**Hand-over note: vertical take-off survey drone**

I visited a quarry and land-survey contractor. Its own fleet workshop builds and repairs its aircraft. They want a fixed-wing survey drone that takes off and lands vertically and flies its survey lines on the wing. Their present aircraft need a runway that most pits don't have.

They plan 60 a year. It should be a middle-priced machine. They will maintain it themselves, so damaged areas must be replaceable.

**Job**
- Payload up to 0.8 kg. Their mapping camera looks straight down: body 100 × 74 × 42 mm, lens 54 mm across and 33 mm long, four M3 threads at 72 × 56 mm, 12 V.
- Survey lines at 18 m/s or faster.
- At least 45 minutes in the air, with about two minutes of that in hover.
- Wind up to 10 m/s.

**Handling**
- One person carries it: no more than 10 kg ready to fly.
- Span no more than 2.3 m, the width of their trailer bay.
- For the car, the wings come off with one hand tool, and no piece is then longer than 1.6 m.
- The battery is changed in the field by hand, without tools. Their chargers serve six-cell lithium packs, 22.2 V nominal.
- Someone standing beside it must be able to cut the battery power by hand.

**Abuse**
- Hard vertical landings at 8 g, and landings with sideways drift that put 0.83 of the aircraft's weight sideways on one foot.
- Pull-outs at 4 g in forward flight.
- Landing sites are hard tracks and mown grass up to 50 mm high.
- −10 to 40 °C, light rain, stone dust.

Processes and suppliers are open.

## Design

## What the flight and the landing ask

Loads, thrust, stall and energy all use 8.7 kg, my item-by-item estimate with leads and full payload. Loads set for 7.5 kg would cover only 6.9 g of the 8 g landing.

- Hard landing: 8.7 × 9.81 × 8 = 683 N. I load each of two front feet with 277 N and the rear one with 129 N.
- Drift: 0.83 × 8.7 × 9.81 = 71 N sideways at one foot.
- Pull-out at 4 g: 341 N of lift, 171 N a side.
- Hover: 8.7 × 9.81 / 4 = 21.3 N a rotor.

## Rising on four rotors, cruising on a fifth

| Choice | Taken | Alternative and why it loses |
|---|---|---|
| Lift and cruise | Four fixed lift rotors and a pusher | Tilting the front rotors saves the pusher drive, 0.35 kg, but puts a bearing and an actuator behind each 36 N rotor. A jam loses the aircraft. |
| Lift rotors | Under the booms | Above, the 32 mm wide boom lies in the accelerated wash. |
| Span | 2.0 m | At 2.3 m the stall drops by about 1 m/s, but each outer panel grows from 352 to 502 mm and needs another joint. |
| Surface drive | Servo on the hinge line | A horn and rod stand in the airflow, get knocked in transport and add play. |

The rotor axes are at x = 242 and 943 mm from the nose, 350 mm either side of the middle. With 185 mm blades, the discs clear the wing by 68 mm in front and 26 mm behind. The pattern's centre is at x = 592.5. The battery lies far forward, behind the camera, which puts the estimated centre of gravity near 581.

The wing has about 0.43 m². With a lift coefficient of 1.3 it stalls at √(2 × 85.3 / (1.225 × 0.43 × 1.3)) = 15.8 m/s, so I cruise at 20 m/s. A V-tail needs two servos. The ventral fin is also the third foot.

## Torque at each axis

| Axis | Needed | Available |
|---|---|---|
| Front lift rotor, hover | 0.49 N m | 0.5 N m rated |
| Lift rotor, 36 N | 0.8 N m | 0.8 N m peak |
| Pusher, 20 m/s | 0.34 N m | 0.6 N m rated |
| Aileron | 0.06 N m | 0.15 N m rated |
| Ruddervator | 0.07 N m | 0.15 N m rated |

In hover a rotor needs 21.3^1.5 / √(2 × 1.225 × 0.1075) = 192 W ideally, or 295 W at an assumed figure of merit of 0.65. At 5,900 rpm that is 0.48 N m, and torque rises with thrust. With the centre of gravity at 581, each front rotor carries 85.3 × 362 / 701 / 2 = 22.0 N and takes 0.493 N m. Full thrust is 4 × 36 = 144 N, 1.7 times the weight, with no torque in reserve. It also asks for 5,900 × √(36 / 21.3) = 7,670 rpm against a planned 7,500, so this motor falls short: one with more torque and speed must be chosen, then tested. In cruise the pusher needs 85.3 N / 8 × 20 m/s / 0.7 = 305 W at 8,500 rpm, with an assumed lift-to-drag ratio of 8 and propeller efficiency of 0.7. The surface figures assume 31 m/s and a hinge-moment coefficient of 0.3. All drives are direct except the geared servos. Each lift motor has two 4 × 9 × 4 ball bearings; the one next to the rotor takes the thrust.

## Carbon carries, nylon shapes

Moulded laminate would be lighter, but left and right wing pieces each need their own moulds, and 60 aircraft a year don't repay them. I use sintered nylon skins bonded over carbon tubes, in sections no longer than about 380 mm. A damaged wing or boom can be replaced as a unit.

- **Wing joiner, 20 × 18 tube:** a landing gives 277 N × 288 mm = 80 N m at the fuselage's side. Over 270 mm³ that is 295 MPa, before the rear joiner helps. I expect roughly 500 MPa from a wrapped tube.
- **Outer spar, 12 × 10:** a pull-out puts 75 N on the outer panel, 232 mm out: 17 N m, or 198 MPa.
- **Wing twist:** the foot is 142.5 mm ahead of the joiner, so a landing twists the wing with 39 N m. A 22 × 20.1 torque tube takes this at 62 MPa, and a 5 mm incidence pin passes it to the fuselage.
- **Boom strips, two of 14 × 2:** 277 N × 107.5 mm = 30 N m at the front bolt, or 228 MPa. A tube would fill the space that the leads need.
- **Leg rod, 8 mm:** 71 N × 236 mm = 16.8 N m, or 333 MPa. The leg's root sweeps aft to clear the front rotor by about 15 mm.

Each boom hangs on two M5 bolts, 140 mm apart, which clamp aluminium flange to aluminium flange, so no bolt bears on nylon.

| Pieces | Material | Process and what it asks |
|---|---|---|
| Fuselage, wing, tail, boom, leg and fin skins, control surfaces | PA12 | Sintered, painted; ways out for powder, laps and glue ports |
| Joiners, spars, torque tubes, longerons, strips, leg rods | Carbon fibre | Bought, bonded; the joiners slide |
| Motor plates | Aluminium 6061-T6 | Laser-cut, countersunk |
| Heat sinks, root lugs | Aluminium 6061-T6 | Milled; straight grooves, plain outlines |
| Firewall, hardpoints, boom sleeves, pitot | Aluminium 6061-T6 | Turned |
| Battery tray, payload carrier, camera and clamp plates | Aluminium 5052-H32 | Laser-cut; the tray and carrier are bent |
| Avionics tray | Plywood | Laser-cut |
| Gasket, filter, damping pads; foot pads | Foam; rubber | Cut from sheet |
| Hinge wires | Stainless steel 304 | Sawn |
| Board spacers | Acetal | Turned |
| Power board | FR4 | Six layers |

Motors, propellers, controllers, servos, battery, camera, autopilot, radio and connectors are bought.

## 193 amps through joints that come apart

At peak torque a lift motor draws 37.7 A and the pusher 42.4 A, about 193 A together. The pack has a 200 A fuse. Each drive has its own 60 A fuse and a 50 A controller. At the wing root, four 40 A contacts mate as the wing slides home. The fuselage half of the connector floats 0.7 mm each way, so it carries no flight load.

Leads run between the wing's tubes, drop into the boom and part at plugs under the wing, at each controller and at each motor. The lift controllers' heat sinks sit under the booms in the rotors' airflow. The pusher's sink stands outside the rear fuselage. The pitot and static hoses stay in the removable nose with their sensor.

## Building it, and opening it again

Inserts and sockets go in first. The fuselage sections and longerons are then bonded, and the fin, tail and pusher fitted. The avionics tray rises through the belly hatch, where its plugs remain within reach. Each wing is bonded on its torque tube and outer spar, and its screwed tip traps the aileron's hinge wire. The booms are wired, closed and bolted on. Propellers, battery, nose, hatch and power key come last.

For a battery change, the power key comes out and two buttons free the nose, which unplugs itself. The pack is unplugged, a pawl is lifted and the tray slides forward. One M4 screw locks each wing.

## Against the brief

| Target | Verdict |
|---|---|
| 60 a year, middle price | No moulds needed; not costed, so parts, printing and working hours have to be priced before release |
| Replaceable areas | Met for wings, booms with their legs, fin, tail panels and nose; missed for the fuselage behind the nose, whose sections are bonded together. Their laps must be screwed and the longerons clamped instead; the strength and weight of these joints have to be worked out |
| 0.8 kg payload and camera | Camera mounting met: room for the 100 × 74 × 42 mm body and the 54 × 33 mm lens, four M3 screws at 72 × 56 mm, 12 V; dampers at 8 g to be tested |
| 18 m/s | Designed for 20 m/s; to be tested |
| 45 minutes | To be tested. At a lift-to-drag ratio of 8, 55 % overall drive efficiency and 20 W for the electronics, 45 minutes of cruise take 306 Wh and two minutes of hover, 4 × 295 W / 0.79, take 50 Wh. 80 % of the 488 Wh pack is 391 Wh. |
| 10 m/s wind | To be tested; 61 Pa on an assumed drag area of 0.3 m² gives 18 N from the side, which asks for 12° of tilt. A front rotor then takes 0.493 / cos 12° = 0.504 N m, more than its motor's rated 0.5, so this too needs the stronger lift motors |
| 10 kg | Estimated 8.7 kg without the contactor and the fuselage's screws; to be weighed with them. At 8.8 kg a front rotor already takes 0.493 × 8.8 / 8.7 = 0.5 N m in hover, all that its motor is rated for, so the stronger lift motors are needed here too |
| 2.3 m span | Met, 2.0 m |
| One tool; 1.6 m pieces | Met; one hex key undoes the M4 screw of each wing, and the longest piece is 1,389 mm |
| Battery by hand, 22.2 V | Met; a six-cell pack, freed by key, buttons, plug, pawl and hook-and-loop straps without a tool |
| Power cut by hand | Met with the rotors stopped, by a pulled key. With them turning, missed from beside: the key lies about 137 mm from a rotor disc in plan, so it is pulled from ahead by a lanyard, still to be tested. A stop switch in a wing tip, at least 297 mm outboard of the discs, must open a contactor in the battery lead; at the wing root its wires need contacts of their own, since all five signal contacts are taken. The contactor's place and weight have to be worked out, and it must not open by itself in flight. |
| 8 g, drift, 4 g | To be tested with 683 N, 71 N and 341 N; the joiner then carries 295 MPa. What the changes in this table weigh comes on top. |
| Tracks and 50 mm grass | Grass to be tested: the pusher's axis stands 242 mm above level ground and its blades reach 185 mm, which leaves 57 mm. With legs and fin 50 mm shorter it would be 7 mm, deep in the grass. Only 7 mm are to spare, so how far the narrow feet sink into turf must be tested, and their pads widened if it is more. Tracks to be tested, since a small stone can reach the blades. Until then it flies only from swept, level concrete. |
| −10 to 40 °C | At −10 °C the nylon shortens by about 467 × 0.0001 × 30 = 1.4 mm a side and the joiners have 3.3 mm to spare; the rest to be tested |
| Light rain, dust | Gasket and filter fitted, but the motors are open; to be tested |

I made the legs no longer than the grass asks, because length raises the drift load on the rods. Their 333 MPa are to be proved on a loaded leg. The fin has no rod and can be the one foot that drifts: 71 N × 205 mm = 14.6 N m, or 31 MPa in its nylon tongue, so it must be proved with the same 71 N. Two electrical margins are thin: the fuse stands only 7 A above the peak, and the estimated 123 A of transition exceeds the main plug's lasting 110 A, so transition must stay short. The fuse and the 40 A root contacts, which already carry 37.7 A at the peak, have to be sized again for the stronger lift motors, and the time that the plug and the power key can bear the transition current has to be worked out. The booms' see-saw mode, estimated near 21 Hz, must be measured before the hover control is tuned.

## A key beside the blades, a fuselage in one piece, lift motors too weak

The model that follows still has the key alone, the bonded fuselage and the weaker lift motors. All three hold up its release to the workshop; the stop switch, the stronger motors and the load tests hold up even the first flight.

design.py (build123d, millimetres) builds the pieces and their assembly, and ends with product, the parts list, where each made piece names the folder of its shop programs. Its other words: bodies: what moves as one, the first standing still; joins: how the copies of a body hold; joints: a tree, each at 0 in the pose drawn; cables: drawn only; order: each copy with the way it comes from, and how far; show: about six seconds of the product at work; yearly: how many are made in a year; spec: the ratings, loads, sizes and flows of such a product; drives: what moves each axis; tools: tool points with their payload; balances: it walks, flies, swims or balances. Part 1 of 4:

FILE: design.py
"""Valyra lift-and-cruise survey drone. x runs aft from the nose, y to starboard, z up; the ground is at -50 until STAND lifts the whole aircraft to 0."""
import functools
import math
from bisect import bisect

from build123d import *

# The airframe is sintered PA12 on carbon tubes, split to fit the printer, bonded and painted
HULL_WALL, SKIN, RIB, FRAME = 1.1, 0.9, 0.9, 1.5
PLAY = 0.2  # a side, in printed sockets and sleeves
EDGE = 0.9  # thickness of trailing edges

# Fuselage, round throughout: x, height of the centre, radius
HULL = [(1, 198, 4.2), (8, 196, 12), (25, 193, 23), (60, 188.5, 36.5), (120, 185.5, 50.5), (200, 184.5, 60.5), (300, 184.5, 67.5), (420, 183.5, 72.5),
        (560, 182.5, 74), (700, 182, 69.5), (830, 181.5, 62), (950, 182.5, 53.5), (1080, 187, 44.5), (1200, 191, 37.5), (1329, 192, 34.5)]
NOSE_X, BAY_X, CENTRE_X, REAR_X, TAIL_X, END_X = HULL[0][0], 290, 428, 798, 1085, HULL[-1][0]  # where each section begins
THRUST_Z = HULL[-1][1]

# Wing, NACA 4412: span station, x of the leading and trailing edge, and their heights
WING_FOIL = (0.12, 0.04, EDGE)  # thickness, camber, trailing edge
WING = [(125, 470, 728, 220, 201), (832, 554, 740, 220, 208)]
DROOP = [WING[1], (850, 559, 741, 218, 207), (870, 569, 742, 213, 205), (910, 598, 746, 201, 198), (950, 635, 751, 189, 188), (980, 670, 755, 177, 177), (1000, 697, 759, 168, 168)]
WING_FOOT, WING_FOOT_FOIL = (10, 440, 790, 217, 201), (0.15, 0.025, 7)  # where the root fillet runs out on the fuselage
ROOT_Y, PANEL_Y, TIP_Y = WING[0][0], 480, WING[1][0]
END_GAP = 1.5  # beyond a control surface, which grows more in the heat than the panel on its carbon spar
AILERON_Y, AILERON_HINGE = (534, TIP_Y - END_GAP), 0.826  # ends; hinge as a part of the chord

# Tail panel, NACA 0014, measured from its trailing edge and from the fuselage's middle
TAIL_FOIL = (0.14, 0, EDGE)
TAIL = [(72, -154, 0, 0, 0), (353, -105, 0, 0, 0)]
TAIL_FOOT, TAIL_FOOT_FOIL = (15, -182, 10, 0, 0), (0.16, 0, 2)
TAIL_ORIGIN, DIHEDRAL, TAIL_INCIDENCE = (1297, 0, 188.5), 30, 3
RUDDER_Y, RUDDER_HINGE = (73.5, 349.5), 0.705

# Fin and legs: height, x of the leading and trailing edge
GROUND, PAD = -50, 2  # the ground's level, 57 below the pusher's disc; rubber under each foot
FOOT = GROUND + PAD
FIN_FOIL = (0.14, 0, 1.6)
FIN = [(FOOT, 1239, 1279, 0, 0), (-20, 1232, 1282, 0, 0), (22, 1218, 1285, 0, 0), (65, 1204, 1288, 0, 0), (115, 1188, 1290, 0, 0), (151, 1175, 1292, 0, 0), (162, 1168, 1293, 0, 0)]
LEG = [(FOOT, 413, 432, 11), (70, 421.5, 447.5, 12), (120, 422, 453.5, 13.5), (134, 423, 456, 13.5),  # the last figure is the thickness
       (149, 433, 460, 13.5), (162, 443, 470, 13.5), (183, 446, 486, 13.5)]  # the root sweeps aft, 15 clear of the front rotor

# Booms, measured from a motor's axis toward the wing: x, half width, top and bottom from the boom's centre line
BOOM_Y, BOOM_Z, ROTOR_X = 350, 195.5, (242, 943)
BOOM = [(-46.5, 2.5, -1, -4), (-44, 9.5, 1.5, -6.5), (-38, 17, 5, -9), (-28, 23, 8.5, -10.5), (-14, 27, 11, -11), (0, 28, 12, -11), (20, 26, 12, -11), (45, 20, 11.5, -11), (75, 16, 11, -11), (169, 16, 11, -11)]
BOOM_WALL, BOOM_FULLNESS, ARM_LENGTH = 1.1, 3, BOOM[-1][0]

# Propellers, 14.5 inch: radius, chord, thickness, blade angle
HUB_D, HUB_H = 32, 16
BLADE = [(11, 24, 13, 25), (17, 22, 11, 32), (24, 21, 8, 35), (34, 25, 5.5, 33), (55, 32, 4.2, 26), (80, 35, 3.6, 20), (110, 33, 3, 15), (140, 28, 2.4, 13), (165, 22, 1.9, 11), (176, 18.5, 1.6, 10), (182, 14, 1.2, 10), (185, 7, 0.8, 10)]
ROTOR_ANGLE, ROTOR_HAND = (138, 50, 26, -40), (1, -1, -1, 1)  # front left, front right, rear left, rear right
PUSHER_ANGLE = 47

# Antennas
ANTENNA_X, ANTENNA_SEAT, ANTENNA_RISE, ANTENNA_LEAN, ANTENNA_ELBOW, ANTENNA_LENGTH = 934, (48.5, 207.5), 15, 29, 17, 112

SIDES = (-1, 1)
SUB, PRIVATE = Mode.SUBTRACT, Mode.PRIVATE


# ---------------------------------------------------------------- shapes that several pieces share
def between(rows, at):
    """The row at that station, on a smooth curve through the rows; a straight one through two."""
    k = min(max(bisect([r[0] for r in rows], at) - 1, 0), len(rows) - 2)
    a, b = rows[k], rows[k + 1]
    h = b[0] - a[0]
    t = (at - a[0]) / h

    def rate(i, j):
        spans = [(q[0] - p[0], (q[j] - p[j]) / (q[0] - p[0])) for p, q in zip(rows[max(i - 1, 0):], rows[max(i - 1, 0) + 1:i + 2])]
        (h0, s0), (h1, s1) = spans[0], spans[-1]
        return (s0 * h1 + s1 * h0) / (h0 + h1) if s0 * s1 else 0

    return (at, *((1 + 2 * t) * (1 - t) ** 2 * a[j] + t * (1 - t) ** 2 * h * rate(k, j) + t * t * (3 - 2 * t) * b[j] + t * t * (t - 1) * h * rate(k + 1, j) for j in range(1, len(a))))


def steps(a, b, count):
    return [a + (b - a) * k / (count - 1) for k in range(count)]


def block(x0, x1, y0, y1, z0, z1):
    return Solid.make_box(abs(x1 - x0), abs(y1 - y0), abs(z1 - z0), Plane((min(x0, x1), min(y0, y1), min(z0, z1))))


def rod(a, b, d):
    a, b = Vector(a), Vector(b)
    return Solid.make_cylinder(d / 2, (b - a).length, Plane(a, z_dir=b - a))


def post(d, z0, z1, x=0, y=0):
    return rod((x, y, z0), (x, y, z1), d)


def turned(*outline):
    """A solid of revolution about z from (radius, z) corners."""
    return Solid.revolve(Face(Wire.make_polygon([(r, 0, z) for r, z in outline])), 360, Axis.Z)


def bore(d, depth, lead=0.5):
    """A hole from z = 0 down, with a lead-in."""
    return turned((0, 0.5), (d / 2 + lead, 0.5), (d / 2 + lead, 0), (d / 2, -lead), (d / 2, -depth), (0, -depth))


def facing(at, way, x=None):
    return Location(Plane(at, x_dir=x, z_dir=way))


def both(*shapes):
    """Starboard features and their port images."""
    return [*shapes, *(s.mirror(Plane.XZ) for s in shapes)]


def spline(points, **more):
    return Edge.make_spline([Vector(p) for p in points], parameters=list(range(len(points) + bool(more.get("periodic")))), **more)


def closed(points):
    """An aerofoil's outline: one curve round the nose and a straight trailing edge."""
    return Wire([spline(points), Edge.make_line(points[-1], points[0])])


def hull_at(x, inset=0.0):
    """Height of the fuselage's centre and its radius, inset below the skin."""
    rooted = [(math.sqrt(r[0]), r[2]) for r in HULL]
    radius = lambda v: between(rooted, math.sqrt(v))[1]
    return between(HULL, x)[1], radius(x) - inset * math.hypot(1, (radius(x + 0.1) - radius(x)) / 0.1)


@functools.cache
def hull(x0, x1, inset=0.0):
    stations = [s * s for s in steps(math.sqrt(x0), math.sqrt(x1), 22 if x0 < 50 else 9)]
    return Solid.make_loft([Wire.make_circle(hull_at(x, inset)[1], Plane((x, 0, hull_at(x)[0]), x_dir=(0, 0, -1), z_dir=(1, 0, 0))) for x in stations])


def foil_at(row, foil, u, side=0, inset=0.0):
    """The point at u of the chord on a section's upper face (side 1), lower face (-1) or camber line (0)."""
    (y, x0, x1, z0, z1), (thick, camber, edge) = row, foil

    def point(s):
        v = s * s
        half = 5 * thick * (0.2969 * abs(s) - 0.126 * v - 0.3516 * v ** 2 + 0.2843 * v ** 3 - 0.1036 * v ** 4) * (x1 - x0) + edge / 2 * v
        arch = camber * ((0.8 * v - v * v) / 0.16 if v < 0.4 else (0.2 + 0.8 * v - v * v) / 0.36) * (x1 - x0)
        return Vector(x0 + (x1 - x0) * v, y, z0 + (z1 - z0) * v + arch + math.copysign(half, s) * abs(side))

    s = math.sqrt(u) * (side or 1)
    along = (point(s + 1e-4) - point(s - 1e-4)).normalized() if inset else Vector()
    return point(s) + Vector(along.Z, 0, -along.X) * inset


def chord_parts(last=1.0):
    """(u, side) from the upper trailing edge round the nose to the lower one."""
    return [(last * (1 - math.cos(k / 14 * math.pi * 0.75)) / (1 - math.cos(math.pi * 0.75)), 1 if k >= 0 else -1) for k in range(14, -15, -1)]


def foil_points(row, foil, inset=0.0, last=1.0):
    return [foil_at(row, foil, u, side, inset) for u, side in chord_parts(last)]


def panel(rows, foil, y0, y1, inset=0.0, last=1.0, count=2):
    """A lifting surface between two span stations; with inset, the room inside it."""
    return Solid.make_loft([closed(foil_points(between(rows, y), foil, inset, last)) for y in steps(y0, y1, count)], ruled=count == 2)


def root_fillet(at, rows, foil, foot, foot_foil, inset=0.0, last=1.0):
    """Carries a panel's root section on to the fuselage, in a hollow curve that runs out just under its skin."""
    frame = Plane(at)

    def on_hull(p, depth):
        inner, outer = 0, rows[0][0]
        for _ in range(22):
            y = (inner + outer) / 2
            q = frame.from_local_coords((p.X, y, p.Z))
            z, r = hull_at(q.X, depth)
            inner, outer = (y, outer) if math.hypot(q.Y, q.Z - z) < r else (inner, y)
        return Vector(p.X, y, p.Z)

    curves = []
    for u, side in chord_parts(last):
        start, end = foil_at(rows[0], foil, u, side, inset), on_hull(foil_at(foot, foot_foil, u, side, inset), inset + 0.9)
        corner = on_hull(foil_at(between(rows, end.Y), foil, u, side, inset), inset - 1.5)
        curves.append((start, corner + ((start + end) / 2 - corner) * u ** 4, end))
    wires = [closed([a * (1 - t) ** 2 + b * (2 * t * (1 - t)) + c * t * t for a, b, c in curves]) for t in steps(0, 1, 6)]
    buried = closed([Vector(c.X, foot[0], c.Z) for _, _, c in curves])
    faces = [Face(wires[0]), *Shell.make_loft(wires).faces(), *Shell.make_loft([wires[-1], buried], ruled=True).faces(), Face(buried)]
    return at * Solid(Shell(faces)).fix()


def oval(row, inset=0.0):
    """A boom's section."""
    x, half, top, bottom = row
    full = lambda v: math.copysign(abs(v) ** (2 / BOOM_FULLNESS), v) if abs(v) > 1e-9 else 0
    turns = [math.radians(q * 90 + a) for q in range(4) for a in (0, 11, 32, 58, 79)]
    return Wire([spline([(x, (half - inset) * full(math.sin(t)), (top + bottom) / 2 - ((top - bottom) / 2 - inset) * full(math.cos(t))) for t in turns], periodic=True)])


def boom_arm(inset=0.0):
    first = BOOM[0][0] if not inset else BOOM[2][0]
    stations = [first + (ARM_LENGTH + inset - first) * t ** 2 for t in steps(0, 1, 24)] if not inset else steps(first, ARM_LENGTH + inset, 18)
    return Solid.make_loft([oval(between(BOOM, x), inset * (1.15 if x < 0 else 1)) for x in stations])


def leg_section(row):
    z, x0, x1, thick = row
    return Wire.make_ellipse((x1 - x0) / 2, thick / 2, Plane(((x0 + x1) / 2, 0, z)))


def blade(hand):
    """One blade along +x; it blows toward +z."""
    wires = []
    for t in steps(0, 1, 34):
        r, chord, thick, angle = between(BLADE, BLADE[0][0] + (BLADE[-1][0] - BLADE[0][0]) * (t + 0.85 * t ** 3 * (1 - t)))
        section = foil_points((0, -0.45 * chord, 0.55 * chord, 0, 0), (thick / chord, 0.03, 0.4))[::2]
        c, s = math.cos(math.radians(angle)), math.sin(math.radians(angle))
        wires.append(closed([(r, hand * (p.X * c + p.Z * s), HUB_H / 2 - 0.3 + p.X * s - p.Z * c) for p in section]))
    return Solid.make_loft(wires)


TAIL_AT = {s: Pos(TAIL_ORIGIN) * Rot(90 - s * (90 - DIHEDRAL), 0, 0) * Rot(0, s * TAIL_INCIDENCE, 0) for s in SIDES}
UPRIGHT = Rot(90, 0, 0)  # stands a panel's span on end
ARM_AT = [Pos(x, s * BOOM_Y, BOOM_Z) * Rot(0, 0, turn) for x, turn in zip(ROTOR_X, (0, 180)) for s in SIDES]
ANTENNA_AT = [Pos(ANTENNA_X, 0, 0) * Rot(0, 0, 90 - 90 * s) * Pos(0, *ANTENNA_SEAT) * Rot(ANTENNA_RISE - 90, 0, 0) for s in SIDES]


# ---------------------------------------------------------------- the inside
LAP, LAP_WALL = 12, 1.2
CATCH_ANGLES, CATCH_X, CATCH_ARM, CATCH_BUTTON = (108, -40), BAY_X - 17, (47, 14, 60, 63.6), (11, 66.2)  # nose catches, from the top; length, width and radii of the arm; length and top of the button
LEAD_IN, GLUE_PORT = 1, 2  # on tongues and mouths; the ports are filled by the glue and painted over
MAIN_JOINER, REAR_JOINER, OUTER_SPAR = (565, 223.5, 20, 470), (650, 215.5, 12, 400), (605, 222.5, 12, 856)  # x, z, diameter, outer end
JOINER_PLAY = 3  # the joiners end so far short of their sleeves, each side: the nylon shrinks in the cold and the carbon doesn't
MAIN_REACH, REAR_REACH = (tube[3] - JOINER_PLAY for tube in (MAIN_JOINER, REAR_JOINER))
SPAR_START, CAP_W, CAP_T = BOOM_Y + 13, 44, 1.4  # the skin is thicker over the outer spar
TORQUE_TUBE, TORQUE_BORE, INNER_SKIN, ROOT_RIB = (*MAIN_JOINER[:2], 22, BOOM_Y + 15), 20.1, 1.2, (501, 684, 8)  # they carry the boom's twist to the root
PIN_X, PIN_Z, PIN, PIN_BUSH = 676, 210.5, (5, 30, 18), (8, 13)  # incidence pin: diameter, length, depth in the wing; its bush
INNER_RIBS, OUTER_RIBS, TIP_RIB, TAIL_RIBS, FIN_RIBS = (195, 268, BOOM_Y - 11, BOOM_Y + 11, 420), (545, 617, 689, 761), 900, (140, 210, 280), (25, 68, 112)
LUG_X, LUG_Z, LUG_FLANGE, LUG_TONGUE, LUG_H, LUG_PITCH, LUG_LOCK, LUG_FILLET = 520, 223.5, (36, 4), (10, 20), 10, 25, 13, 3.5
LUG_LEAD, LIMITER = 1.5, (7.5, 5, 11)  # chamfer on the lug; the lock screw's sleeve: diameter, length, flange
BOOM_RIB_T = 2.5  # the two wing ribs over each boom take the landing load
ROOT_SHELL, NOSE_SHELL = (53, 47, 38.4, 41.2), (39.2, 33.3, 24.7, 27.5)  # D-sub shells B and A, IEC 60807: flange, screw pitch, nose, rear body
SHELL_H, SHELL_SEAT, SHELL_T, SHELL_DEPTH = (12.5, 7.9, 10.7), 4, 0.9, 15  # heights of flange, nose and body; the rest from the mating plane
FLOAT, FLOAT_BUSH, POWER_PINS = 0.7, (3.2, 1, 5.6, 0.6), (-14, -7, 7, 14)  # a socket's play each way; barrel and head of its two bushes; the heavy contacts: front plus, front minus, rear plus, rear minus
PLUG_X, PLUG_Z, NOSE_PLUG_X, NOSE_PLUG_Z = 609, 218.5, BAY_X - LAP - 1, 229
TIP_TONGUE, TIP_SCREW = (633, 647, 16, 215.5, 224.5), (640, TIP_Y - 8, 211.5)  # x from, to, length, underside, top; the screw's head
PEG_X, PEG_Z, DROP_X, DROP = 640, 219, 600, (27, 17, 5)  # the peg between the wing panels; where the wires drop into the boom
TROUGH, CRADLES, CRADLE_Z = (96, 17, 5), (569, 631), -3  # the boom's two plugs lie here, under the wing
HARDPOINTS, HARDPOINT_D, HARDPOINT_H, BOLT_GRIP = ((530, 209.5), (670, 205.2)), 9, 14, 15  # x and underside
HARDPOINT_GROOVES, GROOVE_W, GROOVE_D, SEAT, SLEEVE_D = (5, 9.5), 2, 8, (20, 2), 8  # hardpoint and boom sleeve meet on flanges of the size SEAT
LONGERON, LONGERON_D = ((748, 58, 182), (1214, 27, 187)), 6
REAR_FRAMES, COLLAR, REAR_COLLAR = (885, 975, 1060), 10, 20  # lengths of the longerons' glue seats
STRIP_Y, STRIP_T, STRIP_Z, STRIP_START = 12, 2, (-7, 7), 49  # carbon strips on edge in the booms
STRIP_WINDOW = (713, 731)  # under the wing's trailing edge the strips' slots are open above, and filled with glue
MIDDLE_WALL, BULKHEADS = 1.7, ((449, 467), (506, 543), (657, 683))  # they pass the loads of leg and bolts into the strips
BOOM_RIBS, ARM_RIBS, SADDLE, SEAT_Z = (715,), ((46, 60), (80, 83), (ARM_LENGTH - 11, ARM_LENGTH + 2)), (510, 704, 24), -9.5
WIRE_WAY, LEG_WIRE_WAY, BOOM_LAP, END_RIB = (9.8, 7.5), (-3.5, 4), (8, 8, 1.4), 7  # half sizes of the ribs' windows; their heights beside the leg's rod; length, half width and inset of the laps
LEG_SCREWS, LEG_FLANGE, LEG_ROD_D, LEG_ROD_X = ((492.5, 5.5), (492.5, -5.5)), (469, 60, 21, 3), 8, 455  # the screws hold the flange's heel, which a landing pulls down; the last: where the rod leaves the blade
FIN_TONGUE, FIN_SCREWS, FIN_SCREW_Z, FIN_GRIP = (1218, 1265, 4, 172), (1226, 1257), 165, 4  # x from, to, half width, top; two screws from starboard
TAIL_SPAR, TAIL_TONGUE, TAIL_SCREW = (-90, 8, 12, 332), (-109, -98, 58, 3), (-103.5, 64.5, -10.8)  # x, diameter, ends; x from, to, inner end, half height; the screw's head
WIRE_D, WIRE_LENGTH, WIRE_GRIP, KNUCKLES, COVE_GAP = 2, 270, 6, (20, 140, 260), 0.7  # an aileron's wire stands out by its grip; knuckles from the panel's end
KNUCKLE_W, KNUCKLE_PLAY = 4, (1.3, 1.3, 0.9)  # the servo's arm alone sets a surface along its hinge; it floats so far each way on the knuckles
SERVO_L, SERVO_T, SERVO_H, SERVO_BACK, SPLINE_TOP, ARM_Z, ARM_REACH = 24, 8, 20, 2.7, 6, (3, 9.4), 13  # 8 mm wing servo
SERVO_LUG, TAIL_LUGS, TAIL_LUG_Z, SERVO_LEAD_X, HORN_SCREW = (5.6, 1.2), (-23, 7), -5.2, -7, (9.5, 3.6, 6.2)  # a lug's width and thickness; the screw that clamps a surface to the arm
COVER, COVER_SCREWS, COVER_HEAD = (-30, 4.5, -29), ((-25.5, -4.5), (-17, -24.5)), 6.3  # along the chord and along the hinge; the heads, below the servo's middle
LIFT = dict(d=46, height=23, base=4, stator=(40, 6.5, 18.5), turns=1.5, bearing=(4, 9, 4), bolts=25, boss=(18, 2), chamfer=1.2, outlet=(26, 3.7))
CRUISE = dict(d=52, height=50, base=5, stator=(45, 12, 40), turns=3, bearing=(6, 13, 5), bolts=30, boss=(24, 6), chamfer=2.5, outlet=(30.5, 4.5))
MOTOR_Z, PLATE_D, PLATE_T, PLATE_HOLE, PLATE_TONGUE, PLATE_FILLET = 2.5, 38, 3, 10, (46, 26), 3
PLATE_SCREWS = [(x, s * 9.2) for x in (30, 41) for s in SIDES]  # the phase leads run between them
MOTOR_VENT, VENT_INSET, AIR_INLET = 7, 14, (-31.5, 9, 24)  # vents in a motor's base; the inlet under the boom's head: x, length, width
CLAMP_D, CLAMP_T, CLAMP_SEAT, PROP_PITCH, PILOT = 20, 2, 10, 12, 5
SINK_X, SINK_BASE, SINK_PITCH = 104, 2, 39
SINK = dict(size=(46, 22, 5.5), channels=((0, 5), (-6.5, 2), (6.5, 2)), notches=(-11, 11), slot=2, bevel=2)  # place and width of the grooves along it; places of those across
CRUISE_SINK = dict(size=(64, 26, 9), channels=((0, 5), (-5.5, 3), (5.5, 3), (-10, 3), (10, 3)), notches=(), slot=3, bevel=2)  # its fins stand in the airflow, low on the starboard side
ESC, CRUISE_ESC_X, CRUISE_ESC_ANGLE = (30, 16, 6), 1018, 45
XT60, XT60_GRIP, ESC_SOCKET = (15.5, 8, 15), 7, (-8, 12)  # a socket and its plug; x and length of the one on a controller
BOOM_PLUG, PHASE_PLUG, SERVO_PLUG = (15.5, 8, 26), (13.5, 12.4, 26), (8, 2.7, 18)  # mated pairs in the leads: XT60i, MT60 and JR
PHASE_PLUG_X, PLUG_WAY, PLUG_SEAT = 66, (8, 9.5), (7, -1, -6)  # a lift motor's MT60; half width and top of its way over the sink's boss; half width of its seat, tops of the cheeks and the shoulder
FIREWALL_X, FIREWALL_D, FIREWALL_T, FIREWALL_RIM, FIREWALL_HOLE = 1316, 66.4, 3, 1, 14
FIREWALL_PITCH, VENT_PITCH, VENT_D, LEAD_HOLE = 58, 42, 10, (22, 18)  # radius and size of the hole that passes the phase plug
SHEET, BEND_R, TAB, TAB_HOLE = 1.5, 1.5, 10, 6.5  # trays
BATTERY_X, BATTERY, TRAY_Z, TRAY_HALF, TRAY_TABS, TRAY_STOP = 294, (200, 70, 69), 140, 41, (18, 30), (14, 24)
TRAY_LENGTH = BATTERY[0] - BEND_R  # it ends with the battery, clear of the rear stop, so that only its tabs set it to the pawl
STRAP_X, STRAP_W, STRAP_T, TRAY_WINDOWS = (45, 150), 20, 1.2, ((18, 20), (97, 66), (180, 22))
TRAY_NOTCHES, NOTCH, PAWL_Y, PAWL_ROOT, PAWL_T = (18, 134), (9, 4.5), (-45, -37), 360, (4, 6.5)  # the pawl holds the tray at home, and again when it is drawn 116 out
QS8, QS8_PITCH, QS8_GRIP, MAIN_SOCKET, KEY_SOCKET = (27, 13.5, 30), 13, 18, (296, 50, 194), (385, 48, 228)  # the mouths of the battery's and the power key's sockets
SWITCH_X, SWITCH_ANGLE, SWITCH_SUNK = 350, -45, 3  # on the starboard shoulder
CAMERA_X, CAMERA, LENS_D, LENS_H, CAMERA_SCREWS = 200, (100, 74, 42), 54, 33, (72, 56)
CARRIER_X, CARRIER_Z, CARRIER_HALF, CARRIER_TABS, CARRIER_TAPER = 266.5, 157, 42, (30, 42), ((100, 42), (132, 30))
DAMPERS, DAMPER_H, DAMPER_HOLE, CAMERA_PLATE = (114, 44), 9.5, 6, (128, 70)
SENSOR_X, SENSOR_Z, SENSOR = 118, 228, (22, 18, 10)  # the airspeed sensor hangs from the roof, so that both hoses drain away from it
WINDOW_D, WINDOW_Z = 50, 129.5
PITOT_D, PITOT_LENGTH, PITOT_BARB, PITOT_BORE, PITOT_PROUD = 6, 20, (4, 8), 2, 1.5  # its cone completes the tip of the nose
STATIC_Y = 40  # where the static port's nipple ends, inside the starboard wall
HATCH_X, HATCH_Z, OPENING, GASKET_W, GASKET_T, GASKET_SEAT = (574, 782), 132, (677, 172, 68), 5, 3, 2  # in the belly
HATCH_SCREWS = [(x, s * y) for x, y in ((580, 20), (776, 14)) for s in SIDES]  # unequal pairs, so that it fits one way only
HATCH_HOLE, HATCH_COUNTERBORE = 3.6, 6.5  # ISO 273 coarse, for the long pitch between two prints
RANGER_X, RANGER_Z, INLET_X, INLET_Z, FILTER = 738, 120, 650, 116, (44, 36, 3)
DECK, DECK_Z, DECK_SCREWS, DECK_SLOT = (168, 66, 3), 180, (156, 52), (746, 8, 46)  # the avionics tray, and the slot that its leads come up through
BOARD_X, BOARD, BOARD_R, BOARD_HOLES, SPACER = 674, (132, 62, 2), 3, (124, 54), (6, 5)
TERMINALS, TERMINAL, CABLE_LUG = ((-57, 11), (-57, -11)), (13, 10), (1.5, 7.5, 23)  # on the board: plus, minus; width and height; a lug's tongue, barrel and reach
POWER_SOCKETS = [(-18, y) for y in (11, -11, 22, -22, 0)]  # the four lift drives, then the pusher
XT60_PINS, TERMINAL_PINS = (7.2, 4.5), (2.54, 1.5)  # pitch and hole
SIGNAL_SOCKETS = {"Left wing": (-42, 27, 5), "Right wing": (-42, -27, 7), "Tail": (14, -27, 8), "Signal": (43, -27, 10), "Supply": (26, 27, 6), "Radio": (46, 27, 4)}  # x, y, ways: no two alike
AUTOPILOT_X, AUTOPILOT, RADIO_X, RADIO, FOAM = 642, (66, 42, 16), 714, (50, 34, 12), (46, 32, 3)
PORT_Z, END_PORTS, SIDE_PORTS = 6.5, (-11, 0, 11), (13, 25)  # on the autopilot
GNSS_X, SHELF_Z = 845, 212


def grid(size, x=0):
    return [(x + i * size[0] / 2, j * size[1] / 2) for i in SIDES for j in SIDES]


def ring(d, count, start=0):
    return [(d / 2 * math.cos(math.radians(start + 360 * k / count)), d / 2 * math.sin(math.radians(start + 360 * k / count))) for k in range(count)]


def rounded(length, width, radius, z0, z1, x=0, y=0):
    """A block with round upright corners."""
    plain = block(x - length / 2, x + length / 2, y - width / 2, y + width / 2, z0, z1)
    return plain.fillet(radius, plain.edges().filter_by(Axis.Z))


def prism(points, z0, z1):
    return Solid.extrude(Face(Wire.make_polygon([(x, y, z0) for x, y in points])), (0, 0, z1 - z0))


def profile(points, y0, y1):
    """An outline in x and z, extruded along y."""
    return Solid.extrude(Face(Wire.make_polygon([(x, y0, z) for x, z in points])), (0, y1 - y0, 0))


def tapered(*outlines):
    return Solid.make_loft([Wire.make_polygon(points) for points in outlines], True)


def tongue_along(x0, x1, z0, z1, *stations):
    """A tongue or its slot along y; each station is a y and how much wider it is there, a side."""
    return tapered(*([(x0 - more, y, z0 - more), (x1 + more, y, z0 - more), (x1 + more, y, z1 + more), (x0 - more, y, z1 + more)] for y, more in stations))


def insert_hole(d, length, deep=1.5):
    """For a heat-set insert from z = 0 down, with room for the screw's tip."""
    return turned((0, 0.2), (d / 2 + 0.5, 0.2), (d / 2 + 0.5, -length - deep), (0, -length - deep))


def countersink(d, depth):
    """For an ISO 10642 head that is flush with z = 0."""
    return turned((0, 3), (1.12 * d + 0.02, 3), (1.12 * d + 0.02, 0), (d / 2 + 0.2, -0.62 * d + 0.18), (d / 2 + 0.2, -depth), (0, -depth))


def hinge_circle(rows, foil, u, y):
    """A control surface's round nose at one station: centre, radius, where it meets each face, and the way aft."""
    row = between(rows, y)
    centre = foil_at(row, foil, u)
    touch = [min(steps(u - 0.03, u + 0.03, 121), key=lambda v: (foil_at(row, foil, v, side) - centre).length) for side in (1, -1)]
    return centre, (foil_at(row, foil, touch[0], 1) - centre).length, touch, (centre - foil_at(row, foil, u - 0.08)).normalized()


def hinge_frame(rows, foil, u, y):
    """z outward along the hinge line, x aft."""
    centre, _, _, aft = hinge_circle(rows, foil, u, y)
    way = (foil_at(rows[1], foil, u) - foil_at(rows[0], foil, u)).normalized()
    return facing(centre, way, aft - way * aft.dot(way))


def mirrored(at):
    """The port place of a part that is symmetric about its own xz plane."""
    frame, flip = Plane(at), lambda v: Vector(v.X, -v.Y, v.Z)
    return facing(flip(frame.origin), flip(frame.z_dir), flip(frame.x_dir))


def pair(at):
    return [mirrored(at), at]


AILERON, RUDDER = (WING, WING_FOIL, AILERON_HINGE), (TAIL, TAIL_FOIL, RUDDER_HINGE)
FLIP = Rot(180, 0, 0)
AILERON_SERVO, RUDDER_SERVO = hinge_frame(*AILERON, AILERON_Y[0] - SERVO_BACK), hinge_frame(*RUDDER, RUDDER_Y[0] - SERVO_BACK)
AILERON_WIRE, RUDDER_WIRE = hinge_frame(*AILERON, TIP_Y - 0.3), hinge_frame(*RUDDER, TAIL[1][0] - 0.2)
ESC_SEAT, ESC_PORT = Pos(SINK_X, 0, SEAT_Z), facing((sum(ESC_SOCKET), 0, ESC[2] - 2 + XT60[1] / 2), (1, 0, 0), (0, 1, 0))
ROUND_HULL = lambda x, angle: Pos(x, 0, hull_at(x)[0]) * Rot(angle, 0, 0)  # z points outward, so many degrees to port of the top
CRUISE_ESC_AT = ROUND_HULL(CRUISE_ESC_X, CRUISE_ESC_ANGLE) * Pos(0, 0, SINK_BASE - hull_at(CRUISE_ESC_X)[1]) * Rot(0, -5.5, 180)
FIREWALL_AT = facing((FIREWALL_X, 0, THRUST_Z), (1, 0, 0), (0, 1, 0))
LUG_AT = facing((LUG_X, ROOT_Y, LUG_Z), (0, -1, 0), (1, 0, 0))
PLUG_AT, SOCKET_AT = (facing((PLUG_X, ROOT_Y, PLUG_Z), (0, s, 0), (1, 0, 0)) for s in SIDES)
NOSE_SOCKET_AT, NOSE_PLUG_AT = (facing((NOSE_PLUG_X, 0, NOSE_PLUG_Z), (s, 0, 0), (0, 1, 0)) for s in SIDES)
TIP_SCREW_AT, TAIL_SCREW_AT = Pos(TIP_SCREW) * FLIP, Pos(TAIL_SCREW) * FLIP
CATCH_AT = [ROUND_HULL(BAY_X, angle) * Pos(CATCH_X - BAY_X, 0, 0) for angle in CATCH_ANGLES]
SWITCH_AT = ROUND_HULL(SWITCH_X, SWITCH_ANGLE) * Pos(0, 0, hull_at(SWITCH_X)[1] - SWITCH_SUNK)
MAIN_SOCKET_AT, KEY_SOCKET_AT = facing(MAIN_SOCKET, (-1, 0, 0), (0, 0, 1)), facing(KEY_SOCKET, (0, 0, 1), (1, 0, 0))
PIN_AT = facing((PIN_X, ROOT_Y, PIN_Z), (0, 1, 0))
LIMITER_AT = Pos(LUG_X, ROOT_Y - LUG_LOCK, LUG_Z - LUG_H / 2 - LIMITER[1])
HORN_SCREW_AT = facing(HORN_SCREW, (0, 1, 0))
COVER_SCREW_AT = [AILERON_SERVO * facing((x, COVER_HEAD, z), (0, 1, 0)) for x, z in COVER_SCREWS]  # +y of the servo points down
COVER_GRIP = COVER_HEAD + SERVO_LUG[1] / 2
FIN_SCREW_AT = [facing((x, FIN_TONGUE[2], FIN_SCREW_Z), (0, 1, 0)) for x in FIN_SCREWS]
TRAY_AT, CARRIER_AT = Pos(BATTERY_X + BEND_R, 0, TRAY_Z), Pos(CARRIER_X, 0, CARRIER_Z) * Rot(0, 0, 180)
TAB_AT = lambda at, tabs: [at * facing((-BEND_R, s * sum(tabs) / 2, -TAB_HOLE), (-1, 0, 0)) for s in SIDES]  # the face that a tab bears on
LEG_FOOT, LEG_TOP = Vector((LEG[0][1] + LEG[0][2]) / 2, 0, FOOT), Vector(LEG_ROD_X, 0, LEG[-1][0])
LEG_WAY = (LEG_TOP - LEG_FOOT).normalized()
LEG_ROD = (LEG_FOOT + LEG_WAY * 3, LEG_TOP + LEG_WAY * 21)


# ---------------------------------------------------------------- fuselage
def lap_radius(x):
    return round(hull_at(x)[1] - 2.8, 1)


def joint_at(x, way):
    return facing((x, 0, hull_at(x)[0]), (way, 0, 0), (0, 0, 1))


def spigot(x, way):
    """The lap that reaches from one section into the next, with the key that clocks it."""
    r = lap_radius(x)
    lap = turned((r - LAP_WALL, -1.5), (r + 2.2, -1.5), (r + 2.2, 0), (r, 0), (r, LAP - 0.8), (r - 0.4, LAP), (r - LAP_WALL, LAP))
    return [joint_at(x, way) * s for s in (lap, block(r - 0.5, r + 0.9, -2, 2, -1, 5))]


def socket(x, way):
    r = lap_radius(x)
    return [joint_at(x, -way) * s for s in (bore(2 * (r + PLAY), LAP + 2), block(r - 1, r + 1.1, -2.2, 2.2, -5.5, 1))]


def slab(x0, x1):
    return block(x0, x1, -140, 140, 80, 280)


def frame(x, depth, solid_above=280):
    z, r = hull_at(x)
    return slab(x - FRAME / 2, x + FRAME / 2).cut(rod((x - 2, 0, z), (x + 2, 0, z), 2 * (r - depth)).cut(block(x - 3, x + 3, -90, 90, solid_above, 300)))


def rails(x0, x1, z, half):
    """Grooves for the edges of a tray."""
    rail = block(x0, x1, half - 3, 80, z - 1.5, z).fuse(block(x0, x1, half + 0.3, half + 1.5, z - 1, z + SHEET + 1.5), block(x0, x1, half - 2, half + 1.5, z + SHEET + 0.3, z + SHEET + 1.5))
    return both(rail, block(x0, x1, half - 1, half + 0.1, 100, z - 1))


def battery_rails(x0, x1, flare):
    """Rails whose mouth is a funnel, 3 wider each way."""
    mouth = [(x, TRAY_HALF + 0.3 + more, TRAY_Z - more, TRAY_Z + SHEET + 0.3 + more) for x, more in ((x0 - 1, 3.3), (x0 + flare, 0))]
    funnel = tapered(*([(x, 30, low), (x, y, low), (x, y, high), (x, 30, high)] for x, y, low, high in mouth))
    return [*rails(x0 + flare, x1, TRAY_Z, TRAY_HALF), *both(block(x0, x0 + flare, TRAY_HALF - 3, TRAY_HALF + 4.5, 100, TRAY_Z + SHEET + 4.5).cut(funnel))]


def tray_pawl():
    """A tapered spring, lifted by its tab. The hook's back is undercut, so that the battery's weight draws it in; its front is a ramp."""
    hook, low = BATTERY_X + BEND_R + TRAY_NOTCHES[0] - 0.4, TRAY_Z + SHEET + 0.5
    high, root = (low + thick for thick in PAWL_T)
    arm = [(PAWL_ROOT + 1, low), (hook - 9, low), (hook - 21, low + 10), (hook - 33, low + 10), (hook - 33, high + 10), (hook - 19, high + 10), (hook - 7, high), (PAWL_ROOT + 1, root)]
    return [profile(arm, *PAWL_Y), profile([(hook - 8, low + 0.5), (hook - 3, TRAY_Z - 0.4), (hook + 0.3, TRAY_Z - 0.4), (hook - 0.2, low + 0.5)], 0.3 - TRAY_HALF, PAWL_Y[1])]


def nose_catch():
    """A sprung arm whose button clicks into a window of the nose."""
    (long, wide, inner, outer), (button, top) = CATCH_ARM, CATCH_BUTTON
    return profile([(-button, inner), (long + 1, inner), (long + 1, outer), (0, outer), (0, top), (-button / 2, top), (-button, outer - 0.6)], -wide / 2, wide / 2)


def socket_cradle(at, z0):
    """Walls round a QS8 socket, with a shoulder under it; and the room for the socket and its leads."""
    wide, high, long = QS8
    return at * slug(wide + 3.6, high + 3.6, -long - 1.5, z0), [at * xt_shape(wide + 2 * PLAY, high + 2 * PLAY, -long, 0.5), at * slug(wide - 5, high - 4, -long - 2, 0)]


def on_longeron(x):
    a, b = map(Vector, LONGERON)
    return a + (b - a) * ((x - a.X) / (b.X - a.X))


def longeron_collars(*stations, long=COLLAR):
    """Glue seats for the longerons, each on a web to the skin."""
    seats = [(on_longeron(x - long / 2), on_longeron(x + long / 2)) for x in stations]
    return both(*(s for a, b in seats for s in (rod(a, b, LONGERON_D + 3.6), block(a.X + 0.6, b.X - 0.6, a.Y, 90, a.Z - 3, a.Z + 3))))


def longeron_ways():
    return both(rod(on_longeron(LONGERON[0][0] - 0.2), on_longeron(END_X), LONGERON_D + 2 * PLAY))


def collar_mouths(*stations, long=COLLAR):
    """Each collar has a lead-in, and a slot on its inner side for a long glue nozzle, which reaches it from the hatch or the open tail."""
    way = Vector(LONGERON[1]) - Vector(LONGERON[0])
    return both(*(facing(on_longeron(x + long / 2), way, (0, 0, 1)) * s for x in stations for s in (bore(LONGERON_D + 0.2, 2, 0.8), block(-1.2, 1.2, 0, 6.5, -long / 2 - 3, 3 - long / 2))))


def tube_along(tube, y0, y1, more=0.0):
    x, z, d, _ = tube
    return rod((x, y0, z), (x, y1, z), d + more)


def slug(width, high, z0, z1):
    return block(-width / 2, width / 2, -high / 2, high / 2, z0, z1)


def plug_pocket(at, shell=ROOT_SHELL, play=PLAY):
    """The plug is screwed tight. The socket floats on two shouldered bushes, so that it finds the plug and takes no flight load."""
    flange, pitch, _, body = shell
    return [at * s for s in (slug(body + 2 * play, SHELL_H[2] + 2 * play, -SHELL_DEPTH - 1, 1), slug(flange + 2 * play, SHELL_H[0] + 2 * play, -SHELL_SEAT, 1), *(post(1.7, -11.3, 0, s * pitch / 2) for s in SIDES))]


def plug_boss(at, shell=ROOT_SHELL, face=0):
    return at * slug(shell[0] + 4, 16.5, -12.5, face)


def plug_bracket(at):
    """Hangs the nose connector from the top of the fuselage by two cheeks."""
    boss = plug_boss(at, NOSE_SHELL, -1)
    box = boss.bounding_box()
    return [boss, *both(block(box.min.X, box.max.X, box.max.Y - 2.5, box.max.Y, NOSE_PLUG_Z, 270))]


def sink_seat(at, sink, half):
    length = sink["size"][0]
    return [at * block(-length / 2 - 1.5, length / 2 + 1.5, -half, half, -8, 1.3), *(at * post(6, 0, 6, s * SINK_PITCH / 2) for s in SIDES)]


def sink_pocket(at, sink, half):
    length = sink["size"][0]
    return [at * block(-length / 2 - 0.3, length / 2 + 0.3, -half, half, -9, 0), at * block(-ESC[0] / 2 - 0.5, ESC[0] / 2 + 0.5, -ESC[1] / 2 - 0.4, ESC[1] / 2 + 0.4, -1, 2),
            *(at * Pos(s * SINK_PITCH / 2, 0, 0) * FLIP * insert_hole(2, 4, 1) for s in SIDES)]


def servo_body(more=0.0, z0=-SERVO_H, z1=0):
    r = SERVO_T / 2 + more
    return block(SERVO_T / 2 - SERVO_L - more, 0, -r, r, z0, z1).fuse(post(2 * r, z0, z1))


def flat_lugs(y0, y1, more=0.0):
    """The wing servo's two lugs, which lie in its middle plane."""
    r, ((x0, z0), (x1, z1)) = SERVO_LUG[0] / 2 + more, COVER_SCREWS
    return [block(x0 - r, SERVO_T / 2 - SERVO_L + 1, y0, y1, z0 - r, z0 + r), block(x1 - r, x1 + r, y0, y1, z1 - r, 1 - SERVO_H)]


def upright_lugs(z0, z1, more=0.0):
    """The tail servo's two lugs, which lie square to its shaft."""
    return rounded(TAIL_LUGS[1] - TAIL_LUGS[0] + SERVO_LUG[0] + 2 * more, SERVO_LUG[0] + 2 * more, 2.5, z0, z1, sum(TAIL_LUGS) / 2)


def make_nose():
    """Payload nose: with its two buttons pressed it comes off forward, unplugs itself, and opens the battery bay."""
    port, (_, wide, _, outer), button = Vector(SENSOR_X, STATIC_Y, hull_at(SENSOR_X)[0]), CATCH_ARM, CATCH_BUTTON[0]
    with BuildPart() as nose:
        with BuildPart(mode=PRIVATE) as room:
            add(hull(16, BAY_X + 1, HULL_WALL))
            add([slab(BAY_X - LAP - 1, BAY_X + 2), frame(85, 7), post(WINDOW_D + 5, 100, WINDOW_Z + 3.5, CAMERA_X)], mode=SUB)
            add(rails(180, CARRIER_X - 0.5, CARRIER_Z, CARRIER_HALF), mode=SUB)
            add(both(block(CARRIER_X - 7, CARRIER_X + BEND_R, CARRIER_TABS[0] + 2, 80, CARRIER_Z - TAB - 0.5, CARRIER_Z - BEND_R)), mode=SUB)
            add([*plug_bracket(NOSE_PLUG_AT), block(SENSOR_X - 9, SENSOR_X + 9, -7, 7, SENSOR_Z, 250), rod(port, port + Vector(0, 20, 0), PITOT_BARB[0])], mode=SUB)
            add([at * block(-button - 4, 5, -wide / 2 - 4, wide / 2 + 4, outer + 0.8, 80) for at in CATCH_AT], mode=SUB)
        add(hull(NOSE_X, BAY_X))
        add(room.part, mode=SUB)
        add([*socket(BAY_X, -1), *plug_pocket(NOSE_PLUG_AT, NOSE_SHELL), rod(port, port + Vector(0, 20, 0), PITOT_BORE)], mode=SUB)
        add([at * block(-button - 1, 0.15, -wide / 2 - 0.4, wide / 2 + 0.4, outer, 80) for at in CATCH_AT], mode=SUB)
        add([at * insert_hole(3, 4) for at in TAB_AT(CARRIER_AT, CARRIER_TABS)], mode=SUB)
        add([post(WINDOW_D + 0.4, 100, WINDOW_Z + 2, CAMERA_X), post(WINDOW_D - 4, 100, WINDOW_Z + 5, CAMERA_X)], mode=SUB)  # camera window
        add(rod((0, 0, HULL[0][1]), (25, 0, HULL[0][1]), PITOT_D + 2 * PLAY), mode=SUB)
    return nose.part


def make_bay():
    """Battery bay. At its mouth are the tray's pawl, the battery's socket and the nose's catches; on its starboard shoulder the power key and the arming switch."""
    (long, wide, inner, outer), (main_cradle, main_room), (key_cradle, key_room) = CATCH_ARM, socket_cradle(MAIN_SOCKET_AT, -6), socket_cradle(KEY_SOCKET_AT, 30)
    hook = BATTERY_X + BEND_R + TRAY_NOTCHES[0]
    with BuildPart() as bay:
        with BuildPart(mode=PRIVATE) as fittings:
            add([block(BATTERY_X, BATTERY_X + FRAME, -TRAY_HALF + 2, TRAY_HALF - 2, 100, TRAY_Z - 3.2), *battery_rails(BAY_X + 0.5, CENTRE_X - 4, 11)])
            add(frame(BATTERY_X + FRAME / 2, 5.5).cut(block(BAY_X, BATTERY_X + 5, -TRAY_HALF - 4, TRAY_HALF + 4, 100, TRAY_Z + 4)))
            add([block(BAY_X - 1, PAWL_ROOT, PAWL_Y[0] - 0.8, -30, TRAY_Z + SHEET - 0.2, TRAY_Z + 22), block(hook - 7, hook + 1, -TRAY_HALF - 0.3, -30, TRAY_Z - 1.2, TRAY_Z + 3)], mode=SUB)
            add(block(PAWL_ROOT, PAWL_ROOT + 10, -80, PAWL_Y[1], TRAY_Z + SHEET + 0.3, TRAY_Z + SHEET + PAWL_T[1] + 2.5))
        with BuildPart(mode=PRIVATE) as room:
            add(hull(BAY_X - 1, CENTRE_X + 1, HULL_WALL))
            add(fittings.part, mode=SUB)
            add([main_cradle, MAIN_SOCKET_AT * block(-8, 8, 0, 30, -QS8[2] - 1.5, -6), key_cradle, SWITCH_AT * post(17, -4, 10)], mode=SUB)
            add([at * block(long, long + 9, -wide / 2 - 1, wide / 2 + 1, inner - 0.5, 80) for at in CATCH_AT], mode=SUB)
        with BuildPart(mode=PRIVATE) as bracket:
            add(plug_bracket(NOSE_SOCKET_AT))
            add(joint_at(BAY_X, -1) * post(2 * lap_radius(BAY_X) - 1.2, -2, LAP + 1), mode=Mode.INTERSECT)
            add(plug_pocket(NOSE_SOCKET_AT, NOSE_SHELL, FLOAT + 0.1), mode=SUB)
        add(hull(BAY_X, CENTRE_X))
        add(room.part, mode=SUB)
        add([*spigot(BAY_X, -1), *spigot(CENTRE_X, 1), bracket.part])
        add([at * block(0, long - 15, -wide / 2 - 0.8, wide / 2 + 0.8, inner - 4, outer + 0.8) for at in CATCH_AT], mode=SUB)
        add([*main_room, *key_room, KEY_SOCKET_AT * slug(QS8[0] + 1, QS8[1] + 9, 0, 40).translate((0, 4, 0))], mode=SUB)  # the key's recess drains outward
        add([SWITCH_AT * post(14.5, 0, 10), SWITCH_AT * post(7.2, -5, 1)], mode=SUB)
        add([*tray_pawl(), *(at * nose_catch() for at in CATCH_AT)])
    return bay.part

def make_centre():
    """Centre section: root fillets, joiner sleeves on two frames, and the avionics bay."""
    wing_root = (Location(), WING, WING_FOIL, WING_FOOT, WING_FOOT_FOIL)
    beams, stop = [OPENING[0] + s * DECK_SCREWS[0] / 2 for s in SIDES], BATTERY_X + BEND_R + BATTERY[0] + 0.5
    collars, (lug_w, lug_l), lug_z = (LONGERON[0][0] + 3.5, LONGERON[0][0] + 20), LUG_TONGUE, (LUG_Z - LUG_H / 2, LUG_Z + LUG_H / 2 + 0.3)
    with BuildPart() as centre:
        with BuildPart(mode=PRIVATE) as room:
            add(hull(CENTRE_X - 1, REAR_X + 1, HULL_WALL))
            add(both(root_fillet(*wing_root, HULL_WALL + 0.1, 0.94)))
            add([slab(CENTRE_X - 2, CENTRE_X + LAP + 0.3), slab(REAR_X - LAP - 1, REAR_X + 2), *both(block(400, 800, ROOT_Y - 1.8, ROOT_Y + 1, 150, 280))], mode=SUB)
            add([frame(MAIN_JOINER[0], 7, 206), frame(REAR_JOINER[0], 7, 206), frame(485, 5)], mode=SUB)
            add([tube_along(t, -ROOT_Y, ROOT_Y, 2.6) for t in (MAIN_JOINER, REAR_JOINER)], mode=SUB)
            add(both(block(LUG_X - 8, LUG_X + 8, ROOT_Y - LUG_TONGUE[1] - 2, ROOT_Y, 190, LUG_Z + 8), plug_boss(SOCKET_AT), block(PIN_X - 6.5, PIN_X + 6.5, ROOT_Y - PIN_BUSH[1] - 2, ROOT_Y, 190, 250)), mode=SUB)
            add(battery_rails(CENTRE_X + LAP + 3, stop + 4, 8), mode=SUB)
            add(block(stop, stop + 3, -TRAY_HALF - 1, TRAY_HALF + 1, 100, TRAY_Z + 12).cut(block(stop - 1, stop + 4, -24, 24, 99, TRAY_Z - 8)), mode=SUB)  # the battery's rear stop
            add([block(HATCH_X[0] - FRAME, HATCH_X[1] + FRAME, -80, 80, 90, HATCH_Z + 2.5), *(post(8, HATCH_Z, HATCH_Z + 6.5, x, y) for x, y in HATCH_SCREWS)], mode=SUB)
            add([block(x - 3.5, x + 3.5, -80, 80, DECK_Z + DECK[2], DECK_Z + DECK[2] + 7) for x in beams], mode=SUB)
            add(longeron_collars(*collars), mode=SUB)
        add(hull(CENTRE_X, REAR_X))
        add(both(root_fillet(*wing_root)))
        add(room.part, mode=SUB)
        add([*socket(CENTRE_X, 1), *socket(REAR_X, -1), *longeron_ways(), *collar_mouths(*collars)], mode=SUB)
        add([Pos(0, s * ROOT_Y, 0) * facing((x, 0, z), (0, s, 0)) * bore(d + 2 * PLAY, ROOT_Y + 1, 0.6) for x, z, d, _ in (MAIN_JOINER, REAR_JOINER) for s in SIDES], mode=SUB)
        add(both(tongue_along(LUG_X - lug_w / 2 - PLAY, LUG_X + lug_w / 2 + PLAY, *lug_z, (ROOT_Y - lug_l - 0.5, 0), (ROOT_Y - LUG_LEAD, 0), (ROOT_Y + 0.5, LUG_LEAD + 0.5)),
                 Pos(LUG_X, ROOT_Y, 0) * prism([(-5, -4), (5, -4), (9.5, 0.5), (-9.5, 0.5)], *lug_z)), mode=SUB)
        add(both(LIMITER_AT * post(LIMITER[0] + 2 * PLAY, 0, LIMITER[1] + 1), LIMITER_AT * post(LIMITER[2] + 2 * PLAY, -20, 1), PIN_AT * bore(PIN_BUSH[0] + 2 * PLAY, PIN_BUSH[1]), *plug_pocket(SOCKET_AT, play=FLOAT + 0.1)), mode=SUB)
        add(both(rod((482, 92, 222), (488, 92, 222), 14)), mode=SUB)  # lets the powder out of the leading edge
        add([block(*HATCH_X, -80, 80, 90, HATCH_Z), rounded(*OPENING[1:], 5, HATCH_Z - 1, HATCH_Z + 8, OPENING[0])], mode=SUB)
        add([Pos(x, y, HATCH_Z) * FLIP * insert_hole(3, 4) for x, y in HATCH_SCREWS], mode=SUB)
        add([Pos(x, y, DECK_Z + DECK[2]) * FLIP * insert_hole(3, 4, 2) for x, y in grid(DECK_SCREWS, OPENING[0])], mode=SUB)
    return centre.part


def make_rear():
    """Rear section: receiver shelf, antenna seats and the cruise controller's pocket."""
    half = CRUISE_SINK["size"][1] / 2
    with BuildPart() as rear:
        with BuildPart(mode=PRIVATE) as room:
            add(hull(REAR_X - 1, TAIL_X + 1, HULL_WALL))
            add([frame(x, 8) for x in REAR_FRAMES], mode=SUB)
            add([*longeron_collars(*REAR_FRAMES, long=REAR_COLLAR), block(GNSS_X - 26, GNSS_X + 26, -80, 80, SHELF_Z - 1.2, SHELF_Z)], mode=SUB)
            add([*(at * post(15, -4, 3) for at in ANTENNA_AT), *sink_seat(CRUISE_ESC_AT, CRUISE_SINK, half + 1.6)], mode=SUB)
        add(hull(REAR_X, TAIL_X))
        add(room.part, mode=SUB)
        add([*spigot(REAR_X, -1), *spigot(TAIL_X, 1)])
        add([*longeron_ways(), *collar_mouths(*REAR_FRAMES, long=REAR_COLLAR), *sink_pocket(CRUISE_ESC_AT, CRUISE_SINK, half + 0.3)], mode=SUB)
        add([at * s for at in ANTENNA_AT for s in (post(10.2, -1.5, 4), post(6.35 + 2 * PLAY, -6, 0))], mode=SUB)  # SMA bulkhead, 6.35 thread
    return rear.part


def make_tail():
    """Tail cone: the stubs that hold the servos and panels, the fin's socket and the firewall's seat."""
    (x0, x1, half, top), (spar_x, spar_d, spar_in, _), (tx0, tx1, ty, tz), stub, root = FIN_TONGUE, TAIL_SPAR, TAIL_TONGUE, TAIL_AT[1], TAIL[0][0]
    spar_frame = TAIL_ORIGIN[0] + spar_x
    with BuildPart() as tail:
        with BuildPart(mode=PRIVATE) as room:
            add(hull(TAIL_X - 1, FIREWALL_X, HULL_WALL))
            add(both(stub * panel(TAIL, TAIL_FOIL, 24, root - 1.5, 1, 0.88)))
            add([slab(TAIL_X - 2, TAIL_X + LAP + 1), frame(1150, 8), frame(spar_frame, 9), *longeron_collars(1150, spar_frame)], mode=SUB)
            add([block(spar_frame - 3, spar_frame + 3, -3, 3, 190, 240), *both(stub * rod((spar_x, 0, 0), (spar_x, root, 0), spar_d + 2.6))], mode=SUB)
            add(both(stub * RUDDER_SERVO * servo_body(1.3, -SERVO_H - 1.3, 2), stub * RUDDER_SERVO * upright_lugs(TAIL_LUG_Z - 6, 2, 1.5), stub * block(tx0 - 2, tx1 + 2, ty - 2, root, -15, 15)), mode=SUB)
            add([block(x - 1.2, x + 1.2, -60, 60, 140, top + 1.5) for x in FIN_SCREWS], mode=SUB)  # webs that brace the fin's socket
            add([block(x0 - 1.7, x1 + 2, -half - 2.2, half + 2.2, 140, top + 1.5), *(at * post(11, 0, 40) for at in FIN_SCREW_AT)], mode=SUB)
            add([FIREWALL_AT * post(7.5, -FIREWALL_T - 8, 1, x, y) for x, y in ring(FIREWALL_PITCH + 1, 4, 45)], mode=SUB)
            add(FIREWALL_AT * turned((FIREWALL_D / 2 - 2.5, -FIREWALL_T - 1.5), (45, -FIREWALL_T - 1.5), (45, 2), (FIREWALL_D / 2 - 2.5, 2)), mode=SUB)
        add(hull(TAIL_X, END_X))
        add(both(root_fillet(stub, TAIL, TAIL_FOIL, TAIL_FOOT, TAIL_FOOT_FOIL)))
        add(room.part, mode=SUB)
        add([*socket(TAIL_X, 1), *longeron_ways(), *collar_mouths(1150, spar_frame), FIREWALL_AT * post(FIREWALL_D + 2 * PLAY, -FIREWALL_T, 20)], mode=SUB)
        add([FIREWALL_AT * Pos(x, y, -FIREWALL_T) * insert_hole(3, 4, 2) for x, y in ring(FIREWALL_PITCH, 4, 45)], mode=SUB)
        add(both(stub * facing((spar_x, root, 0), (0, 1, 0)) * bore(spar_d + 2 * PLAY, root - spar_in + 0.5), stub * rod((spar_x, spar_in + 3, -8), (spar_x, spar_in + 3, 0), 4),
                 stub * tongue_along(tx0 - 0.3, tx1 + 0.3, -tz, tz + 2 * PLAY, (ty - 0.5, 0), (root - LEAD_IN, 0), (root + 0.5, LEAD_IN + 0.5)), stub * TAIL_SCREW_AT * countersink(3, 10)), mode=SUB)
        add(both(*(stub * RUDDER_SERVO * s for s in (servo_body(PLAY, -SERVO_H - PLAY, 4), upright_lugs(TAIL_LUG_Z, 4, PLAY), block(SERVO_LEAD_X - 4.7, SERVO_LEAD_X + 4.7, -2.5, 2.5, -SERVO_H - 3, -1),
                                                     *(Pos(x, 0, TAIL_LUG_Z) * insert_hole(2, 3, 2) for x in TAIL_LUGS)))), mode=SUB)
        add([block(x0 - PLAY, x1 + PLAY, -half - 2 * PLAY, half, 140, top), *(at * s for at in FIN_SCREW_AT for s in (post(4.5, -1, FIN_GRIP + 1), post(8.2, FIN_GRIP, 45)))], mode=SUB)
    return tail.part


def make_hatch():
    """Service hatch in the belly, with the rangefinder and the cooling inlet"""
    x, length, width = OPENING
    with BuildPart() as hatch:
        with BuildPart(mode=PRIVATE) as room:
            add(hull(CENTRE_X - 1, REAR_X + 1, HULL_WALL))
            add(prism([(HATCH_X[0] + 1.5, -46), (HATCH_X[1] - 1.5, -33), (HATCH_X[1] - 1.5, 33), (HATCH_X[0] + 1.5, 46)], 90, HATCH_Z - GASKET_SEAT - 1.2), mode=Mode.INTERSECT)
            add([*(post(10.5, 90, HATCH_Z, *p) for p in HATCH_SCREWS), rounded(38, 24, 3, 90, RANGER_Z, RANGER_X), rounded(FILTER[0] + 2, FILTER[1] + 2, 4, 90, INLET_Z, INLET_X)], mode=SUB)
        add(hull(CENTRE_X, REAR_X))
        add(block(HATCH_X[0] + 0.3, HATCH_X[1] - 0.3, -80, 80, 90, HATCH_Z), mode=Mode.INTERSECT)
        add(room.part, mode=SUB)
        add([rounded(length + 2 * GASKET_W + 1, width + 2 * GASKET_W + 1, 10, HATCH_Z - GASKET_SEAT, HATCH_Z + 1, x), rounded(length, width, 5, HATCH_Z - 4, HATCH_Z, x)], mode=SUB)
        add([s for p in HATCH_SCREWS for s in (post(HATCH_COUNTERBORE, 90, HATCH_Z - 4, *p), post(HATCH_HOLE, 90, HATCH_Z + 1, *p))], mode=SUB)
        add(rounded(28, 14, 6, 90, RANGER_Z + 1, RANGER_X), mode=SUB)
        add([rounded(36, 4, 1.9, 90, 120, INLET_X, y) for y in (-12, -4, 4, 12)], mode=SUB)
    return hatch.part


# ---------------------------------------------------------------- wings and tail
def rib(rows, foil, y, windows, thick=RIB):
    """A rib with oval windows, each given by its x, half length and half height."""
    row = between(rows, y)
    cuts = []
    for x, long, high in windows:
        u = (x - row[1]) / (row[2] - row[1])
        centre, aft = foil_at(row, foil, u), foil_at(row, foil, u + 0.01) - foil_at(row, foil, u - 0.01)
        cuts.append(Solid.extrude(Face(Wire.make_ellipse(long, high, Plane(centre - Vector(0, 3, 0), x_dir=aft, z_dir=(0, 1, 0)))), (0, 6, 0)))
    return block(row[1] - 5, row[2] + 5, y - thick / 2, y + thick / 2, row[3] - 30, row[3] + 30).cut(*cuts) if windows else None, cuts


def over_boom(y):
    return abs(y - BOOM_Y) < BOOM[-1][1]


def inner_windows(y):
    nose = between(WING, y)[1]
    middle = [(PLUG_X, 27, 8)] if y < BOOM_Y else [(587, 7, 6), (628, 11, 6)]
    front = [(nose + 14, 3, 3), (545, 3, 3)] if over_boom(y) else [((nose + 555) / 2, (555 - nose) / 2 - 6, 6)]
    return [*front, *middle, (694, 12, 2.3)]


def outer_windows(y):
    nose = between(WING, y)[1]
    return [((nose + 600) / 2, (600 - nose) / 2 - 7, 5.5), (652, 30, 4.5)]


def sleeve(tube, y0, y1, web):
    return [tube_along(tube, y0, y1, 2 * (PLAY + RIB)), block(tube[0] - web / 2, tube[0] + web / 2, y0, y1, 190, 250)]
